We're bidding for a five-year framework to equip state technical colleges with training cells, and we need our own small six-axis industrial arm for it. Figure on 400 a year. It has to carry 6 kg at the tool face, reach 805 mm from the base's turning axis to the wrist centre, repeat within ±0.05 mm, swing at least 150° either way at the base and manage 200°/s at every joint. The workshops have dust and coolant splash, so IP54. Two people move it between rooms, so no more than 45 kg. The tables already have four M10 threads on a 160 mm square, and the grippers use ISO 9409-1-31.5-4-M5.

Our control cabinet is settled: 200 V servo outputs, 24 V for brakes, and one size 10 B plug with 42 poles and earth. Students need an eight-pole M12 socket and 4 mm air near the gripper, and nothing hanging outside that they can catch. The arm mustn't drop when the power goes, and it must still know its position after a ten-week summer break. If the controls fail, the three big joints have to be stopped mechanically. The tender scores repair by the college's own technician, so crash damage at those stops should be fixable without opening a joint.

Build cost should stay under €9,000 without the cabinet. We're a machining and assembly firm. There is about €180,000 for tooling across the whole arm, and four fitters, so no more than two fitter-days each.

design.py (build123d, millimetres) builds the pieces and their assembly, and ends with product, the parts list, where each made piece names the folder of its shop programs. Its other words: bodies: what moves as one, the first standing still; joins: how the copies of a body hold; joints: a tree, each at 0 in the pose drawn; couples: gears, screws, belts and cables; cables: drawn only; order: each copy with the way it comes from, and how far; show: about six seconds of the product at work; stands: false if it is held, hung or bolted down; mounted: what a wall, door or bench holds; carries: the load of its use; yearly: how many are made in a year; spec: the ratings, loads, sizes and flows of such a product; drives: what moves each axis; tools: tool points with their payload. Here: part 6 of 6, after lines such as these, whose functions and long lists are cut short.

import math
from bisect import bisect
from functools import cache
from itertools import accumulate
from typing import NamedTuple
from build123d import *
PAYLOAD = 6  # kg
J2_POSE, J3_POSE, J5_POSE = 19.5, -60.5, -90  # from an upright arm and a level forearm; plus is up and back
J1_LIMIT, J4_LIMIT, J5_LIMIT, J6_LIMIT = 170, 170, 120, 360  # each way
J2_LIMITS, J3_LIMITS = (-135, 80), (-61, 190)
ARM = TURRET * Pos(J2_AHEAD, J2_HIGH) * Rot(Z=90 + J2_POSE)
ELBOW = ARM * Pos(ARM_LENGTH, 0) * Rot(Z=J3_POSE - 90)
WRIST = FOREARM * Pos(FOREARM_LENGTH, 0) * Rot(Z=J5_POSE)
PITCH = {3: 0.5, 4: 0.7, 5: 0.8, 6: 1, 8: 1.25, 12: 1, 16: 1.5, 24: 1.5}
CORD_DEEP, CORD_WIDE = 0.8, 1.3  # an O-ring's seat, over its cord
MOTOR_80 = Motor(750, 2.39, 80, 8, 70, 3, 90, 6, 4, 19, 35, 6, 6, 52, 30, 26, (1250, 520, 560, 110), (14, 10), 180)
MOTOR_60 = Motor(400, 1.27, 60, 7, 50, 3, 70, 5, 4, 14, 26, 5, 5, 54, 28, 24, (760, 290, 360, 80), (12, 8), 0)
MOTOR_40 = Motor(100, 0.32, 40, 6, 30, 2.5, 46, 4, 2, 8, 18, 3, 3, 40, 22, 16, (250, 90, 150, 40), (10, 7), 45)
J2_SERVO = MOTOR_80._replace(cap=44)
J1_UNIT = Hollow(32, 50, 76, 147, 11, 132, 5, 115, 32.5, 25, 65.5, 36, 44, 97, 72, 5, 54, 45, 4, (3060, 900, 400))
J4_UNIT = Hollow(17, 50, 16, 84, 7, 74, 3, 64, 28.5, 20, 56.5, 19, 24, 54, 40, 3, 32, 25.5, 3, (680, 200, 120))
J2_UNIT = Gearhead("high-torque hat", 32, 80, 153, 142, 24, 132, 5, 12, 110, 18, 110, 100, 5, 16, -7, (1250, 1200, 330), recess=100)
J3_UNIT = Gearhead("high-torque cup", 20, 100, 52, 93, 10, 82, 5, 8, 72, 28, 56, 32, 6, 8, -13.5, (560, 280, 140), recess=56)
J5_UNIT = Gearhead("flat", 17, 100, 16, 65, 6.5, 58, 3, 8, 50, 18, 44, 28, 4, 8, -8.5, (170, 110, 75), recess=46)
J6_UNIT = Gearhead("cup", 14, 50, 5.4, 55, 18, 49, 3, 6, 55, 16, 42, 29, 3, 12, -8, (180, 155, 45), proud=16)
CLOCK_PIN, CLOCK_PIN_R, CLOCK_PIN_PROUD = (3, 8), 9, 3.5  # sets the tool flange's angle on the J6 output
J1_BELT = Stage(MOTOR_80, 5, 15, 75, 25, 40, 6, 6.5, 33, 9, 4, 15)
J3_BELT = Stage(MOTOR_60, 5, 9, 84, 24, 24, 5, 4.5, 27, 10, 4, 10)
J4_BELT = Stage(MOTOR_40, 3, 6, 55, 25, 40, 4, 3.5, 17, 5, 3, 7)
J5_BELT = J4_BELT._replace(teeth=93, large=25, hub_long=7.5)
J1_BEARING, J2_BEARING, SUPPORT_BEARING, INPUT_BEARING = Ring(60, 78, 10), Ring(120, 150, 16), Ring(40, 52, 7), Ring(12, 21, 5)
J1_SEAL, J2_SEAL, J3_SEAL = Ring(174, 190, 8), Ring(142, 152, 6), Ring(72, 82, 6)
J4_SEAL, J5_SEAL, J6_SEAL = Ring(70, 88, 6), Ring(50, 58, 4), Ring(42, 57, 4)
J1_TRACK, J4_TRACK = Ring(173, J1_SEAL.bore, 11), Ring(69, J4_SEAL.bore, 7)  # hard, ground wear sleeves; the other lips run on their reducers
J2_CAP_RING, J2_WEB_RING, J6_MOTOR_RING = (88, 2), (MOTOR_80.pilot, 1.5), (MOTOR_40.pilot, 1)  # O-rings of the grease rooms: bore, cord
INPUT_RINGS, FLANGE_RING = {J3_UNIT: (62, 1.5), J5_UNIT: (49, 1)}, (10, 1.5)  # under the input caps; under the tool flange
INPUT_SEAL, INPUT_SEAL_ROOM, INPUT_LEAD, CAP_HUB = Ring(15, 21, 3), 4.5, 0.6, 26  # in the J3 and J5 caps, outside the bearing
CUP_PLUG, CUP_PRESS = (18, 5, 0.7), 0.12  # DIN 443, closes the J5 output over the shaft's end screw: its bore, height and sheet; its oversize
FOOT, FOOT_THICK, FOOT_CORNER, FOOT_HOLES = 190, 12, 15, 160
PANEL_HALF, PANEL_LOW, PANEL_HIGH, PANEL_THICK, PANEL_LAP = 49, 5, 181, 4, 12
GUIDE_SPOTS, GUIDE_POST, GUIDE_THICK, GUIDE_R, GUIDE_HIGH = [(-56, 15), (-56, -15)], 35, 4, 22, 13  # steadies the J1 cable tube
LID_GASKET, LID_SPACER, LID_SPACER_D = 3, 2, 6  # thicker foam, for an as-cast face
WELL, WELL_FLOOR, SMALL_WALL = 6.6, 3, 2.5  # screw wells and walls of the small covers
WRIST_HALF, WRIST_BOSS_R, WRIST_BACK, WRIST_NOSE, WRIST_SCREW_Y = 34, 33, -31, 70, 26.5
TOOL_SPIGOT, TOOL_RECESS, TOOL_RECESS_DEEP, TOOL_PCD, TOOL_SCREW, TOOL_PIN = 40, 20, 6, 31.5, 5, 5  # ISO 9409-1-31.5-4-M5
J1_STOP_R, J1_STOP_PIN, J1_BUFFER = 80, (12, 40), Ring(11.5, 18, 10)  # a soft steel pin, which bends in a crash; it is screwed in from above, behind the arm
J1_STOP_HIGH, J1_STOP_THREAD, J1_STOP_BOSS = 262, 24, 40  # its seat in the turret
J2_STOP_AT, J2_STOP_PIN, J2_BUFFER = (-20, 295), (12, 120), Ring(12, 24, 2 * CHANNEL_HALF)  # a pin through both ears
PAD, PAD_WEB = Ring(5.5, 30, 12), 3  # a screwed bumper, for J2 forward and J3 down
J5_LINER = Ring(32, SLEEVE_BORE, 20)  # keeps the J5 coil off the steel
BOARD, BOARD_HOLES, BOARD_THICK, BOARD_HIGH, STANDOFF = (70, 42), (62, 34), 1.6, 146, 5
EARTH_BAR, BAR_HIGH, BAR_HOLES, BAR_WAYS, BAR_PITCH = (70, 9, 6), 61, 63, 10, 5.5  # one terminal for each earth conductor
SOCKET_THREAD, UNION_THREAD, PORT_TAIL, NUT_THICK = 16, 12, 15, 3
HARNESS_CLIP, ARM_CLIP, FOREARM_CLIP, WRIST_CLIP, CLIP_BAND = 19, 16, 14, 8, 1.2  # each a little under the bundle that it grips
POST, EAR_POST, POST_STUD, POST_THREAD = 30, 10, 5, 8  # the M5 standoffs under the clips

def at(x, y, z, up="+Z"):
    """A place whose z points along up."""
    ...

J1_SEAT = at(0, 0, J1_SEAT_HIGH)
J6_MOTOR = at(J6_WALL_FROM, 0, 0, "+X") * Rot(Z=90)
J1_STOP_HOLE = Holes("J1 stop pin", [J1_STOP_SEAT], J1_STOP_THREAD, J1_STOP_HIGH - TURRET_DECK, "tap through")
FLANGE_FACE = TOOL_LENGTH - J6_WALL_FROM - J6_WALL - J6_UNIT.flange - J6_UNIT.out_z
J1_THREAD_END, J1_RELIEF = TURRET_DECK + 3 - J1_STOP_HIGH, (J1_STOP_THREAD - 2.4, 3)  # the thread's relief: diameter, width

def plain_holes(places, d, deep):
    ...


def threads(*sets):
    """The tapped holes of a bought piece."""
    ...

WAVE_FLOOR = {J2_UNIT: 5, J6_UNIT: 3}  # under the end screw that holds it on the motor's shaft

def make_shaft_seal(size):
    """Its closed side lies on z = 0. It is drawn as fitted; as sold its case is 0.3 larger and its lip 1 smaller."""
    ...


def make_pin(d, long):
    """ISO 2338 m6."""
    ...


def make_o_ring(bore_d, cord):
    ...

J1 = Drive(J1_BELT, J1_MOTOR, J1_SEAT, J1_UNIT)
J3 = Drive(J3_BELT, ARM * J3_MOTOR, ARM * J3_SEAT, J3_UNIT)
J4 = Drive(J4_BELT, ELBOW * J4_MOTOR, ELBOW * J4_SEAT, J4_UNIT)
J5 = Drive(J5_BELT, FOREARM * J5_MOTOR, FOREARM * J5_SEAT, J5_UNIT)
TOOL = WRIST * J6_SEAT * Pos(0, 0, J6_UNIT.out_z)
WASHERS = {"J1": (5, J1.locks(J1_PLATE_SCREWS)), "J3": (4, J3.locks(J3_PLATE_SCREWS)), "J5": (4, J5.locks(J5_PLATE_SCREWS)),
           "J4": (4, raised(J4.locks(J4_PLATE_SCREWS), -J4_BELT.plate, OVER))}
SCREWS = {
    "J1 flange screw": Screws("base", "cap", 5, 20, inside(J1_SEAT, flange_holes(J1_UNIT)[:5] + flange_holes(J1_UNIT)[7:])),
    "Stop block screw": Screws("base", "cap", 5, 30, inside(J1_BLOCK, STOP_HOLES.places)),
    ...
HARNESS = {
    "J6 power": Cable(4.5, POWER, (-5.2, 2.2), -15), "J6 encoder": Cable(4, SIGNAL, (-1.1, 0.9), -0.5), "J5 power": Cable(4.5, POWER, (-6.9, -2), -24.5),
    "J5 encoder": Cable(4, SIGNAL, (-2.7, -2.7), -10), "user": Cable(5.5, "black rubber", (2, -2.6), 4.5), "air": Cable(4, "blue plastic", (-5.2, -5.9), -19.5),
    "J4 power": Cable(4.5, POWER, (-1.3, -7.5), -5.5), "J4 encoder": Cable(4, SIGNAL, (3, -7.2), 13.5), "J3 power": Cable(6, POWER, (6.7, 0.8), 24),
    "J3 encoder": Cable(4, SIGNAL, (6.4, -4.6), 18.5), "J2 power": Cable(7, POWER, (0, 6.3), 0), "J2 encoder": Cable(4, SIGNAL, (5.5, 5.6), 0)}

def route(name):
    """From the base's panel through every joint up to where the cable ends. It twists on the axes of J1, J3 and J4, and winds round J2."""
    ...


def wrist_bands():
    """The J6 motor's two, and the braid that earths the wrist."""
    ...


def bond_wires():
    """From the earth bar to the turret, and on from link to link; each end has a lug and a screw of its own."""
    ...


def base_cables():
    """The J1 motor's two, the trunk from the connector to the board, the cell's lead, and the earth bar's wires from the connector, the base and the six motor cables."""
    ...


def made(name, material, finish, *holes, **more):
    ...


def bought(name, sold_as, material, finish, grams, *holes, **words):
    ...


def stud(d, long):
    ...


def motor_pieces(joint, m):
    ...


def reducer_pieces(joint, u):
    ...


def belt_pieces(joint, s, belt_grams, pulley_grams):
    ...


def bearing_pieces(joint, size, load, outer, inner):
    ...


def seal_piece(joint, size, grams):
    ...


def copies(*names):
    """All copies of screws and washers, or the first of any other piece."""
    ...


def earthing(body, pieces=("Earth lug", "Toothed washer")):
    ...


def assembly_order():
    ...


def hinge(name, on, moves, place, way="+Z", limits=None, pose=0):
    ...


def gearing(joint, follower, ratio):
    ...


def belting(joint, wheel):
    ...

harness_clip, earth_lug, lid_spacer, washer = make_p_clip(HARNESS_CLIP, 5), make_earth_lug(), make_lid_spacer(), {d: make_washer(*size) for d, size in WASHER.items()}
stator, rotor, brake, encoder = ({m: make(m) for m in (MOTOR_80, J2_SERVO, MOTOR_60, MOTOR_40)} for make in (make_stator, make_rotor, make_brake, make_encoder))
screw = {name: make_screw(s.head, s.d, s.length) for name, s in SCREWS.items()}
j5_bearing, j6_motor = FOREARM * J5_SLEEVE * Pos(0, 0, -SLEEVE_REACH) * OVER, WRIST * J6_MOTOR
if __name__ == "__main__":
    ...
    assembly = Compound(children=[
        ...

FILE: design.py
        WRIST * at(WRIST_NOSE, 0, 0, "-X") * make_shaft_seal(J6_SEAL),  # J6 seal-1
        TOOL * Pos(CLOCK_PIN_R, 0, CLOCK_PIN_PROUD - CLOCK_PIN[1]) * make_pin(*CLOCK_PIN),  # Flange pin-1
        TOOL * Pos(0, 0, CORD_DEEP * FLANGE_RING[1] / 2) * make_o_ring(*FLANGE_RING),  # Flange O-ring-1
        j6_motor * Pos(0, 0, CORD_DEEP * J6_MOTOR_RING[1] / 2) * make_o_ring(*J6_MOTOR_RING),  # J6 O-ring-1
        j6_motor * stator[MOTOR_40],  # J6 stator-1
        j6_motor * rotor[MOTOR_40],  # J6 rotor-1
        j6_motor * brake[MOTOR_40],  # J6 brake-1
        j6_motor * encoder[MOTOR_40],  # J6 encoder-1
        *[place * washer[5] for place in WASHERS["J1"][1]],  # J1 washer
        *[place * washer[4] for place in WASHERS["J3"][1]],  # J3 washer
        *[place * washer[4] for place in WASHERS["J4"][1]],  # J4 washer
        *[place * washer[4] for place in WASHERS["J5"][1]],  # J5 washer
        *[place * screw["J1 flange screw"] for place in SCREWS["J1 flange screw"].places],  # J1 flange screw
        *[place * screw["J1 shaft screw"] for place in SCREWS["J1 shaft screw"].places],  # J1 shaft screw
        *[place * screw["J1 motor screw"] for place in SCREWS["J1 motor screw"].places],  # J1 motor screw
        *[place * screw["J1 set screw"] for place in SCREWS["J1 set screw"].places],  # J1 set screw
        *[place * screw["J1 lock screw"] for place in SCREWS["J1 lock screw"].places],  # J1 lock screw
        *[place * screw["Base clip screw"] for place in SCREWS["Base clip screw"].places],  # Base clip screw
        *[place * screw["Base earth screw"] for place in SCREWS["Base earth screw"].places],  # Base earth screw
        *[place * screw["Turret earth screw"] for place in SCREWS["Turret earth screw"].places],  # Turret earth screw
        *[place * screw["Upper arm earth screw"] for place in SCREWS["Upper arm earth screw"].places],  # Upper arm earth screw
        *[place * screw["Elbow earth screw"] for place in SCREWS["Elbow earth screw"].places],  # Elbow earth screw
        *[place * screw["Forearm earth screw"] for place in SCREWS["Forearm earth screw"].places],  # Forearm earth screw
        *[place * screw["J1 output screw"] for place in SCREWS["J1 output screw"].places],  # J1 output screw
        *[place * screw["Stop block screw"] for place in SCREWS["Stop block screw"].places],  # Stop block screw
        *[place * screw["Guide screw"] for place in SCREWS["Guide screw"].places],  # Guide screw
        *[place * screw["J2 pad screw"] for place in SCREWS["J2 pad screw"].places],  # J2 pad screw
        *[place * screw["Guard screw"] for place in SCREWS["Guard screw"].places],  # Guard screw
        *[place * screw["Lid screw"] for place in SCREWS["Lid screw"].places],  # Lid screw
        *[place * screw["J2 ring screw"] for place in SCREWS["J2 ring screw"].places],  # J2 ring screw
        *[place * screw["J2 spline screw"] for place in SCREWS["J2 spline screw"].places],  # J2 spline screw
        *[place * screw["J2 motor screw"] for place in SCREWS["J2 motor screw"].places],  # J2 motor screw
        *[place * screw["J2 end screw"] for place in SCREWS["J2 end screw"].places],  # J2 end screw
        *[place * screw["J2 cap screw"] for place in SCREWS["J2 cap screw"].places],  # J2 cap screw
        *[place * screw["J2 sleeve screw"] for place in SCREWS["J2 sleeve screw"].places],  # J2 sleeve screw
        *[place * screw["Ear clip screw"] for place in SCREWS["Ear clip screw"].places],  # Ear clip screw
        *[place * screw["Tie screw"] for place in SCREWS["Tie screw"].places],  # Tie screw
        *[place * screw["J3 flange screw"] for place in SCREWS["J3 flange screw"].places],  # J3 flange screw
        *[place * screw["J3 output screw"] for place in SCREWS["J3 output screw"].places],  # J3 output screw
        *[place * screw["J3 pulley screw"] for place in SCREWS["J3 pulley screw"].places],  # J3 pulley screw
        *[place * screw["J3 motor screw"] for place in SCREWS["J3 motor screw"].places],  # J3 motor screw
        *[place * screw["J3 set screw"] for place in SCREWS["J3 set screw"].places],  # J3 set screw
        *[place * screw["J3 lock screw"] for place in SCREWS["J3 lock screw"].places],  # J3 lock screw
        *[place * screw["J3 sleeve screw"] for place in SCREWS["J3 sleeve screw"].places],  # J3 sleeve screw
        *[place * screw["Arm clip screw"] for place in SCREWS["Arm clip screw"].places],  # Arm clip screw
        *[place * screw["Cheek plug"] for place in SCREWS["Cheek plug"].places],  # Cheek plug
        *[place * screw["Lifting plug"] for place in SCREWS["Lifting plug"].places],  # Lifting plug
        *[place * screw["J4 flange screw"] for place in SCREWS["J4 flange screw"].places],  # J4 flange screw
        *[place * screw["J4 output screw"] for place in SCREWS["J4 output screw"].places],  # J4 output screw
        *[place * screw["J4 pulley screw"] for place in SCREWS["J4 pulley screw"].places],  # J4 pulley screw
        *[place * screw["J4 motor screw"] for place in SCREWS["J4 motor screw"].places],  # J4 motor screw
        *[place * screw["J4 set screw"] for place in SCREWS["J4 set screw"].places],  # J4 set screw
        *[place * screw["J4 lock screw"] for place in SCREWS["J4 lock screw"].places],  # J4 lock screw
        *[place * screw["J5 flange screw"] for place in SCREWS["J5 flange screw"].places],  # J5 flange screw
        *[place * screw["J5 output screw"] for place in SCREWS["J5 output screw"].places],  # J5 output screw
        *[place * screw["J5 pulley screw"] for place in SCREWS["J5 pulley screw"].places],  # J5 pulley screw
        *[place * screw["J5 motor screw"] for place in SCREWS["J5 motor screw"].places],  # J5 motor screw
        *[place * screw["J5 set screw"] for place in SCREWS["J5 set screw"].places],  # J5 set screw
        *[place * screw["J5 lock screw"] for place in SCREWS["J5 lock screw"].places],  # J5 lock screw
        *[place * screw["J5 sleeve screw"] for place in SCREWS["J5 sleeve screw"].places],  # J5 sleeve screw
        *[place * screw["Forearm clip screw"] for place in SCREWS["Forearm clip screw"].places],  # Forearm clip screw
        *[place * screw["Wrist clip screw"] for place in SCREWS["Wrist clip screw"].places],  # Wrist clip screw
        *[place * screw["J6 flange screw"] for place in SCREWS["J6 flange screw"].places],  # J6 flange screw
        *[place * screw["J6 motor screw"] for place in SCREWS["J6 motor screw"].places],  # J6 motor screw
        *[place * screw["J6 end screw"] for place in SCREWS["J6 end screw"].places],  # J6 end screw
        *[place * screw["Tool flange screw"] for place in SCREWS["Tool flange screw"].places],  # Tool flange screw
        *[place * screw["Connector screw"] for place in SCREWS["Connector screw"].places],  # Connector screw
        *[place * screw["Earth screw"] for place in SCREWS["Earth screw"].places],  # Earth screw
        *[place * screw["Board screw"] for place in SCREWS["Board screw"].places],  # Board screw
        *[place * screw["Holder screw"] for place in SCREWS["Holder screw"].places],  # Holder screw
        *[place * screw["Panel screw"] for place in SCREWS["Panel screw"].places],  # Panel screw
        *[place * screw["Bottom screw"] for place in SCREWS["Bottom screw"].places],  # Bottom screw
        *[place * screw["Ear cover screw"] for place in SCREWS["Ear cover screw"].places],  # Ear cover screw
        *[place * screw["Arm cover screw"] for place in SCREWS["Arm cover screw"].places],  # Arm cover screw
        *[place * screw["Elbow cover screw"] for place in SCREWS["Elbow cover screw"].places],  # Elbow cover screw
        *[place * screw["Forearm cover screw"] for place in SCREWS["Forearm cover screw"].places],  # Forearm cover screw
        *[place * screw["Fork cover screw"] for place in SCREWS["Fork cover screw"].places],  # Fork cover screw
        *[place * screw["Wrist cover screw"] for place in SCREWS["Wrist cover screw"].places],  # Wrist cover screw
        *[place * screw["Left tip screw"] for place in SCREWS["Left tip screw"].places],  # Left tip screw
        *[place * screw["Right tip screw"] for place in SCREWS["Right tip screw"].places],  # Right tip screw
        *[place * screw["Wrist earth screw"] for place in SCREWS["Wrist earth screw"].places],  # Wrist earth screw
        *[place * screw["Earth bar screw"] for place in SCREWS["Earth bar screw"].places],  # Earth bar screw
        *[place * screw["Hatch screw"] for place in SCREWS["Hatch screw"].places],  # Hatch screw
        *[place * screw["J2 tie screw"] for place in SCREWS["J2 tie screw"].places],  # J2 tie screw
        *[place * screw["J3 stop screw"] for place in SCREWS["J3 stop screw"].places],  # J3 stop screw
        *[place * screw["J3 pad screw"] for place in SCREWS["J3 pad screw"].places],  # J3 pad screw
        *[place * screw["Elbow clip screw"] for place in SCREWS["Elbow clip screw"].places],  # Elbow clip screw
        *[place * screw["J4 guide screw"] for place in SCREWS["J4 guide screw"].places],  # J4 guide screw
    ])

CASTING, COVER = ("aluminium A356", "white paint"), ("ABS", "white plastic")
FOAM, RUBBER = ("foam", "light grey rubber"), ("silicone", "light grey rubber")  # the foam is closed-cell EPDM
STEEL_SHEET, TURNED = ("mild steel S235", "zinc steel"), ("aluminium 6061-T6", "aluminium")
STANDARD = {"cap": "ISO4762", "sunk": "ISO10642", "button": "ISO7380", "set": "ISO4026"}
UNITS = {"J1": (MOTOR_80, J1_UNIT), "J2": (J2_SERVO, J2_UNIT), "J3": (MOTOR_60, J3_UNIT), "J4": (MOTOR_40, J4_UNIT), "J5": (MOTOR_40, J5_UNIT), "J6": (MOTOR_40, J6_UNIT)}
# The least of what the reducer bears and what the motor gives through its gearing at 70 %.
RATINGS = {"J1": (76, 170, 300), "J2": (135, 280, 250), "J3": (52, 95, 300), "J4": (16, 34, 400), "J5": (16, 34, 350), "J6": (5.4, 18, 600)}  # N m, N m, degrees a second
PIECES = [
    made("Turret", *CASTING, J1_STOP_HOLE), *(made(name, *CASTING) for name in ("Base", "Upper arm", "Elbow housing", "Forearm", "Wrist housing")),
    *(made(f"{name} cover", *COVER) for name in ("Ear", "Right arm", "Left arm", "Elbow", "Right forearm", "Left forearm", "Wrist")),
    *(made(f"{name} gasket", *FOAM) for name in ("Lid", "Ear", "Arm", "Elbow", "Elbow end", "Right forearm", "Left forearm", "Wrist")),
    *(made(f"{name} gasket", *RUBBER) for name in ("Panel", "Hatch", "Bottom")),
    *(made(f"{joint} motor plate", *STEEL_SHEET) for joint in ("J1", "J3", "J4", "J5")),
    *(made(name, "aluminium 5052-H32", "white paint") for name in ("Turret lid", "Bottom plate")),
    made("Connector panel", *STEEL_SHEET), made("Cell hatch", *STEEL_SHEET), made("Encoder board", "FR4", "green"),
    *(made(name, TURNED[0], "dark grey anodised aluminium") for name in ("J1 input shaft", "Wrist pulley")),
    *(made(name, *TURNED) for name in ("Shoulder sleeve", "J2 cap", "J3 cap", "J5 cap", "J1 cable tube")),
    made("Fork plug", TURNED[0], "white paint"), made("J4 cable tube", "acetal (POM)", "white plastic"),
    *(made(name, "steel C45", "blackened steel") for name in ("Support sleeve", "Tool flange", "J3 pulley", "J5 pulley")),
    made("J1 stop block", "alloy steel 42CrMo4", "blackened steel"), made("J3 stop dog", "steel C45", "blackened steel"),
    made("J1 stop pin", "mild steel S235", "zinc steel", threads=[stud(J1_STOP_THREAD, -J1_THREAD_END)]),
    made("J3 buffer", "rubber", "light grey rubber"),  # it is cast polyurethane sheet, 95 Shore A
    *(made(f"{joint} tube guide", "PA12", "white plastic") for joint in ("J1", "J4")), made("J2 cable guard", "PA6", "white plastic"),
    *(motor_pieces(joint, motor) | reducer_pieces(joint, unit) for joint, (motor, unit) in UNITS.items()),
    belt_pieces("J1", J1_BELT, 22, 58), belt_pieces("J3", J3_BELT, 14, 42), belt_pieces("J4", J4_BELT, 2.2, 9), belt_pieces("J5", J5_BELT, 3.7, 11),
    bearing_pieces("J1", J1_BEARING, 11.4, 60.5, 42.7), bearing_pieces("J2", J2_BEARING, 28, 320, 215), bearing_pieces("Input", INPUT_BEARING, 1.9, 4, 2.2),
    *(bearing_pieces(joint, SUPPORT_BEARING, 3.4, 18.6, 13.3) for joint in ("J3", "J5")),
    seal_piece("J1", J1_SEAL, 70), seal_piece("J2", J2_SEAL, 28), seal_piece("J3", J3_SEAL, 14),
    seal_piece("J4", J4_SEAL, 24), seal_piece("J5", J5_SEAL, 5), seal_piece("J6", J6_SEAL, 8), seal_piece("Input", INPUT_SEAL, 1),
    *(bought(f"{joint} wear sleeve", f"shaft wear sleeve {s.bore} x {s.od} x {s.wide}, hardened stainless, plunge-ground", "stainless steel", "ground steel", grams)
      for joint, s, grams in (("J1", J1_TRACK, 23), ("J4", J4_TRACK, 6))),
    {name: {"bought": f"ORING {bore_d}x{cord}"} for name, (bore_d, cord) in (
        ("J2 O-ring", J2_CAP_RING), ("J2 web O-ring", J2_WEB_RING), ("J3 O-ring", INPUT_RINGS[J3_UNIT]), ("J5 O-ring", INPUT_RINGS[J5_UNIT]),
        ("J6 O-ring", J6_MOTOR_RING), ("Flange O-ring", FLANGE_RING))},
    bought("Tip cap", f"flush blanking cap for a {WELL} hole, white", "LDPE", "white plastic", 0.06),
    bought("Cup plug", f"cup plug DIN 443, {CUP_PLUG[0]} mm, steel", "steel", "zinc steel", 2.6),
    bought("J5 liner", f"plain polymer sleeve bush {J5_LINER.bore} x {J5_LINER.od} x {J5_LINER.wide}", "pa6", "white plastic", 4.8),
    {name: {"bought": f"ISO2338 {d}x{long}"} for name, (d, long) in (("J2 stop pin", J2_STOP_PIN), ("Flange pin", CLOCK_PIN))},
    *(bought(f"{joint} buffer", f"polyurethane spring tube {s.bore} x {s.od} x {s.wide}, 90 Shore A", "rubber", "light grey rubber", grams)
      for joint, s, grams in (("J1", J1_BUFFER, 1.7), ("J2", J2_BUFFER, 38))),
    *(bought(f"{joint} pad", f"polyurethane bumper {PAD.od} x {PAD.wide}, 90 Shore A, with moulded-in washer for M5", "rubber", "white rubber", 11) for joint in ("J2", "J3")),
    bought("Input key", "parallel key DIN6885 A 4 x 4 x 10, steel C45", "steel C45", "bright steel", 1.15),
    bought("End washer", "large plain washer ISO 7093 M5, 5.3 x 15 x 1.2", "steel", "zinc steel", 1.5),
    bought("Toothed washer", "serrated lock washer DIN 6798 A M4, 4.3 x 8 x 0.5", "stainless steel", "stainless steel", 0.15),
    bought("Earth bar", f"brass earth terminal bar, {BAR_WAYS} ways to 2.5 mm2, with clamping screws", "brass", "nickel", 30),
    bought("Connector", "heavy-duty bulkhead connector size 10 B, 42 poles and earth, 250 V 10 A, with flange gasket", "aluminium", "grey paint", 180),
    bought("User socket", "circular socket M12 A-coded, 8 poles, 30 V 2 A, M16 x 1.5 mount with O-ring", "brass", "nickel", 18, threads=[stud(SOCKET_THREAD, PORT_TAIL)]),
    bought("Air union", "push-in bulkhead union, 4 mm tube, M12 x 1 with O-ring, 10 bar", "brass", "nickel", 14, threads=[stud(UNION_THREAD, PORT_TAIL)]),
    *(bought(name, f"lock nut M{d} x {PITCH[d]}", "brass", "nickel", 2, plain_holes([at(0, 0, NUT_THICK)], d, NUT_THICK))
      for name, d in (("Socket nut", SOCKET_THREAD), ("Union nut", UNION_THREAD))),
    bought("Standoff", f"hexagon standoff M3 x {STANDOFF}, male and female", "brass", "nickel", 1,
           threads=[stud(3, PANEL_THICK), *threads(plain_holes([at(0, 0, STANDOFF)], 3, STANDOFF - 0.8))]),
    *(bought(name, f"hexagon standoff M5 x {long}, male and female", "brass", "nickel", grams,
             threads=[stud(5, tail), *threads(plain_holes([at(0, 0, long)], 5, POST_THREAD))])
      for name, long, tail, grams in (("Clip post", POST, POST_STUD, 13), ("Ear post", EAR_POST, POST_THREAD, 5), ("Guide post", GUIDE_POST, 2 * POST_STUD, 16))),
    bought("Lid spacer", f"aluminium round spacer M3 x {LID_SPACER}, plain, outside {LID_SPACER_D}", "aluminium", "aluminium", 0.1),
    bought("Earth lug", "bare crimp ring terminal M4, 1.5-4 mm2", "copper", "tin", 0.8),
    bought("Cell holder", "battery holder 1 x A, with leads", "PP", "black plastic", 6),
    bought("Backup cell", "lithium thionyl chloride cell ER17505, 3.6 V 3.6 Ah, not rechargeable", "steel", "#5a3f9a plastic", 26),
    bought("Harness tie", "nylon cable tie 4.8 wide in a screw-down saddle M4, black", "pa6", "black plastic", 1, flexible=True),
    bought("J2 motor tie", "nylon cable tie 4.8 wide in a screw-down saddle M4, short, black", "pa6", "black plastic", 0.6, flexible=True),
    *(bought(name, f"nylon P-clip {FOREARM_CLIP} mm, 12 wide, M5, black", "pa6", "black plastic", 1.2, flexible=True) for name in ("Elbow clip", "Forearm clip")),
    bought("J3 motor tie", "cable tie 2.5 x 300, heat-stabilised nylon, 80 N", "pa6", "black plastic", 0.7, flexible=True),
    bought("Harness clip", f"nylon P-clip {HARNESS_CLIP} mm, 12 wide, M5, black", "pa6", "black plastic", 1.7, flexible=True),
    bought("Arm clip", f"nylon P-clip {ARM_CLIP} mm, 12 wide, M5, black", "pa6", "black plastic", 1.4, flexible=True),
    bought("Motor tie", "cable tie 2.5 x 200, heat-stabilised nylon, 80 N", "pa6", "black plastic", 0.5, flexible=True),
    bought("Wrist clip", f"nylon P-clip {WRIST_CLIP} mm, 10 wide, M4, black", "pa6", "black plastic", 0.7, flexible=True),
    bought("Rating plate", "self-adhesive aluminium rating plate 78 x 66", "aluminium", "aluminium", 7),
    {f"{joint} washer": {"bought": f"ISO7089 M{d}"} for joint, (d, _) in WASHERS.items()},
    {name: {"bought": f"{STANDARD[s.head]} M{s.d}x{s.length}", "finish": s.finish} for name, s in SCREWS.items()}]
BODIES = {
    "base": [],
    "turret": ["Turret", "Turret lid", "J1 flexspline", "J1 seal", "J1 cable tube", "J2 circular spline", "J2 cap", "J2 O-ring", "Shoulder sleeve",
               "J2 bearing inner ring", "Ear cover-1", "Ear cover-2", "Ear gasket-1", "Ear gasket-2", "Harness clip-2", "Harness tie",
               "Ear post", "J2 cable guard", "J1 stop pin", "J1 buffer", "J2 stop pin", "J2 buffer", "J2 pad",
               "Lid gasket", *(f"Lid spacer-{k + 1}" for k in range(4))],
    "upper arm": ["Upper arm", "Right arm cover", "Left arm cover", "Arm gasket-1", "Arm gasket-2", "Arm clip", "J2 flexspline", "J2 stator", "J2 brake",
                  "J2 encoder", "J2 seal", "J2 bearing outer ring", "J3 circular spline", "J3 stator", "J3 brake", "J3 encoder", "J3 motor plate", "J3 washer",
                  "J3 belt", "Support sleeve-1", "J3 bearing inner ring", "J2 web O-ring-1", "J2 web O-ring-2", "J3 cap", "Input bearing outer ring-1", "J3 O-ring",
                  "Input seal-1", "J3 stop dog", "J3 buffer", "J2 motor tie", "J3 motor tie"],
    "elbow": ["Elbow housing", "Elbow cover", "Elbow gasket", "Elbow end gasket", "J3 flexspline", "J3 seal", "J3 bearing outer ring", "J4 circular spline", "J4 stator", "J4 brake",
              "J4 encoder", "J4 motor plate", "J4 washer", "J4 belt", "J4 seal", "Input bearing outer ring-2", "J3 pad", "Motor tie-1", "Elbow clip", "J4 tube guide"],
    "forearm": ["Forearm", "Right forearm cover", "Left forearm cover", "Right forearm gasket", "Left forearm gasket", "Fork plug", "Wrist clip", "User socket-2",
                "Air union-2", "J4 flexspline", "J4 cable tube", "J5 circular spline", "J5 stator", "J5 brake", "J5 encoder", "J5 motor plate", "J5 washer",
                "J5 belt", "Support sleeve-2", "J5 bearing inner ring", "Clip post-2", "Forearm clip", "J4 wear sleeve", "J5 cap", "Input bearing outer ring-3",
                "J5 O-ring", "Input seal-2", "J5 liner", "Tip cap"],
    "wrist": ["Wrist housing", "Wrist cover", "Wrist gasket", "J5 flexspline", "J5 bearing outer ring", "J6 circular spline", "J6 stator", "J6 brake",
              "J6 encoder", "J6 seal", "J5 seal", "J6 O-ring", "Input bearing outer ring-4", "Motor tie-2", "Cup plug"],
    "flange": ["Tool flange", "J6 flexspline", "Flange pin", "Flange O-ring"],
    "J1 input": ["J1 wave generator", "J1 input shaft", "J1 bearing inner ring"], "J4 input": ["J4 wave generator", "Wrist pulley"],
    "J3 input": ["J3 wave generator", "J3 pulley", "Input bearing inner ring-1", "Input bearing inner ring-2", "Input key-1", "End washer-1"],
    "J5 input": ["J5 wave generator", "J5 pulley", "Input bearing inner ring-3", "Input bearing inner ring-4", "Input key-2", "End washer-2"],
    **{f"{joint} rotor": [f"{joint} rotor", f"{joint} wave generator" if unit in WAVE_FLOOR else f"{joint} motor pulley"] for joint, (_, unit) in UNITS.items()}}

product = {
    "name": "Six-axis industrial arm, 6 kg",
    "yearly": 400,
    "pieces": {name: words for entry in PIECES for name, words in entry.items()},
    "bodies": {body: copies(*names, *earthing(body), *(name for name, s in SCREWS.items() if s.body == body)) if names else [] for body, names in BODIES.items()},
    # The outer rings of J1, J2, J3 and J5 and the J1 tube sit in medium retaining compound, and come out with a puller. The shoulder sleeve slides out of its bearing.
    # The fork plug is bedded in sealant, and is pushed out from the forearm's window.
    "joins": [[*copies(a, b), how] for a, b, how in [
        ("J1 seal", "Turret", "press"), ("J2 seal", "Upper arm", "press"), ("J3 seal", "Elbow housing", "press"), ("J4 seal", "Elbow housing", "press"),
        ("J6 seal", "Wrist housing", "press"), ("J1 bearing outer ring", "Base", "glue"), ("J1 bearing inner ring", "J1 input shaft", "press"),
        ("J2 bearing outer ring", "Upper arm", "glue"), ("J5 seal", "Wrist housing", "press"), ("J1 wear sleeve", "Base", "press"), ("J4 wear sleeve", "Forearm", "press"),
        ("J1 buffer", "J1 stop pin", "press"), ("J2 stop pin", "Turret", "press"), ("J3 buffer", "J3 stop dog", "glue"), ("J5 liner", "Support sleeve-2", "press"),
        ("Input seal-1", "J3 cap", "press"), ("Input seal-2", "J5 cap", "press"), ("Cup plug", "Wrist housing", "press"), ("Tip cap", "Left forearm cover", "press"),
        ("Flange pin", "J6 flexspline", "press"),
        ("J3 bearing outer ring", "Elbow housing", "glue"), ("J3 bearing inner ring", "Support sleeve-1", "press"),
        ("J5 bearing outer ring", "Wrist housing", "glue"), ("J5 bearing inner ring", "Support sleeve-2", "press"),
        ("J1 cable tube", "Turret", "glue"), ("J4 cable tube", "Forearm", "press"), ("Fork plug", "Forearm", "glue"), ("Rating plate", "Base", "glue"),
        ("Elbow end gasket", "Elbow housing", "glue"),  # it is self-adhesive
        ("Motor tie-1", "J4 brake", "tie"), ("Motor tie-2", "J6 brake", "tie"), ("J3 motor tie", "J3 stator", "tie"), ("Backup cell", "Cell holder", "snap")]],
    # The ranges are the controller's. J1 and J2 meet their buffers within a degree beyond each end, J3 at two degrees; J4, J5 and J6 have no stops.
    "joints": [
        hinge("J1", "base", "turret", J1_SEAT, limits=(-J1_LIMIT, J1_LIMIT)),
        hinge("J2", "turret", "upper arm", ARM, limits=J2_LIMITS, pose=J2_POSE),
        hinge("J3", "upper arm", "elbow", ELBOW, limits=J3_LIMITS, pose=J3_POSE),
        hinge("J4", "elbow", "forearm", J4.unit_seat, limits=(-J4_LIMIT, J4_LIMIT)),
        hinge("J5", "forearm", "wrist", WRIST, limits=(-J5_LIMIT, J5_LIMIT), pose=J5_POSE),
        hinge("J6", "wrist", "flange", TOOL, limits=(-J6_LIMIT, J6_LIMIT)),
        hinge("J1 input", "base", "J1 input", J1_SEAT), hinge("J1 rotor", "base", "J1 rotor", J1.seat, "-Z"),
        hinge("J2 rotor", "upper arm", "J2 rotor", ARM),
        hinge("J3 input", "upper arm", "J3 input", J3.unit_seat), hinge("J3 rotor", "upper arm", "J3 rotor", J3.seat, "-Z"),
        hinge("J4 input", "elbow", "J4 input", J4.unit_seat), hinge("J4 rotor", "elbow", "J4 rotor", J4.seat),
        hinge("J5 input", "forearm", "J5 input", J5.unit_seat, "-Z"), hinge("J5 rotor", "forearm", "J5 rotor", J5.seat),
        hinge("J6 rotor", "wrist", "J6 rotor", WRIST * J6_MOTOR)],
    "couples": [
        gearing("J1", "input", -J1_UNIT.ratio), belting("J1", "J1 input shaft-1"),
        gearing("J2", "rotor", -J2_UNIT.ratio - 1),  # the motor rides on the flexspline's side
        gearing("J3", "input", -J3_UNIT.ratio), belting("J3", "J3 pulley-1"),
        gearing("J4", "input", -J4_UNIT.ratio), belting("J4", "Wrist pulley-1"),
        gearing("J5", "input", -J5_UNIT.ratio), belting("J5", "J5 pulley-1"),
        gearing("J6", "rotor", -J6_UNIT.ratio)],
    "drives": [{"joint": joint, "by": copies(f"{joint} stator", f"{joint} rotor"), "rated": rated, "peak": peak, "speed": speed, "brake": True}
               for joint, (rated, peak, speed) in RATINGS.items()],
    "tools": [{"on": "Tool flange-1", "at": tuple((TOOL * Pos(0, 0, FLANGE_FACE)).position), "payload_kg": PAYLOAD}],

    # Rails, all from the controller's cabinet, with its fuses, through the connector (41 of its 42 poles):
    #   200 V three-phase from six servo amplifiers (18 poles), limited to the joints' peak torques: 6 A for J1, 9.5 A for J2, 3 A for J3, 2 A for J4 to J6;
    #   24 V 2 A for the six brakes (7 poles), which the cabinet's brake relays release;
    #   5 V 0.7 A for the encoders, through a resettable fuse on the encoder board, and their six RS-485 pairs (16 poles);
    #   3.6 V 0.6 mA from the backup cell, through a resistor and a diode on that board, for the turn counters: 6,000 hours with the power off.
    #   The cell is changed with the control power on and the drives off: it comes out with its hatch, on a slack lead, and the panel stays on.
    # Each motor has a power cable from the connector: U, V, W, earth and the brake's pair, insulated with 0.25 of ETFE, in a PUR jacket
    # (6 x 0.75 mm2 and 7 across for J1 and J2, 6 x 0.5 and 6 across for J3, 6 x 0.25 and 4.5 across for J4 to J6),
    # and an encoder cable (5 V, 0 V, the cell, a pair) from its socket on the encoder board, which the trunk joins to the connector.
    # From the base's clip to the ear's and from the arm's to the forearm's, where they twist with J1, J3 and J4, the cores lie loose and greased
    # in braided sleeves in place of the jackets; from the wrist clip on, those of J6 run as flat bands.
    # The connector's earth contact has one wire, to the earth bar, which is screwed to the bare panel. Each motor's earth core, the base's wire and the turret's
    # has a terminal of its own there. All six castings are earthed by 1.5 mm2, the wrist by a flat braid, on milled faces that are masked from the paint.
    # The stop button, on the cabinet and its pendant, opens the amplifiers' contactor and drops the brakes.
    # The user cable (8 cores, 24 V, 2 A in all) and the air tube run from the panel to the ports on the forearm.
    "cables": [{"d": d, "finish": finish, "through": way} for d, finish, way in [*((c.d, c.finish, route(name)) for name, c in HARNESS.items()), *wrist_bands(), *base_cables(),
                                                                                *bond_wires()]],
    "order": assembly_order(),
    "show": [
        {"move": {"J1": -70, "J2": -25, "J3": 45, "J5": 20}, "seconds": 1.1},
        {"move": {"J2": -70, "J3": 48, "J5": 63, "J6": 90}, "seconds": 0.9},
        {"move": {"J2": -25, "J3": 80, "J4": 90, "J5": 60}, "seconds": 0.9},
        {"move": {"J1": 105, "J3": 95, "J4": -85, "J5": 140, "J6": -180}, "seconds": 1.5},
        {"move": {"J2": -70, "J3": 48, "J4": 0, "J5": 63, "J6": -90}, "seconds": 1.0},
        {"move": {"J1": 0, "J2": 0, "J3": 0, "J5": 0, "J6": 0}, "seconds": 1.3}],
    "carries": [{"on": ["Tool flange-1"], "newtons": round(9.81 * PAYLOAD)}],
    "stands": False,
    "mounted": ["Base-1"],
    "spec": {"grams": 37000,
             "volts": 200, "ip": 54, "loads": [{"joint": joint, "newton_metres": peak} for joint, (_, peak, _) in RATINGS.items()],
             "mates": [["Base-1", f"holes {FOOT_HOLES}"], ["Tool flange-1", f"PCD {TOOL_PCD}"]]},
}
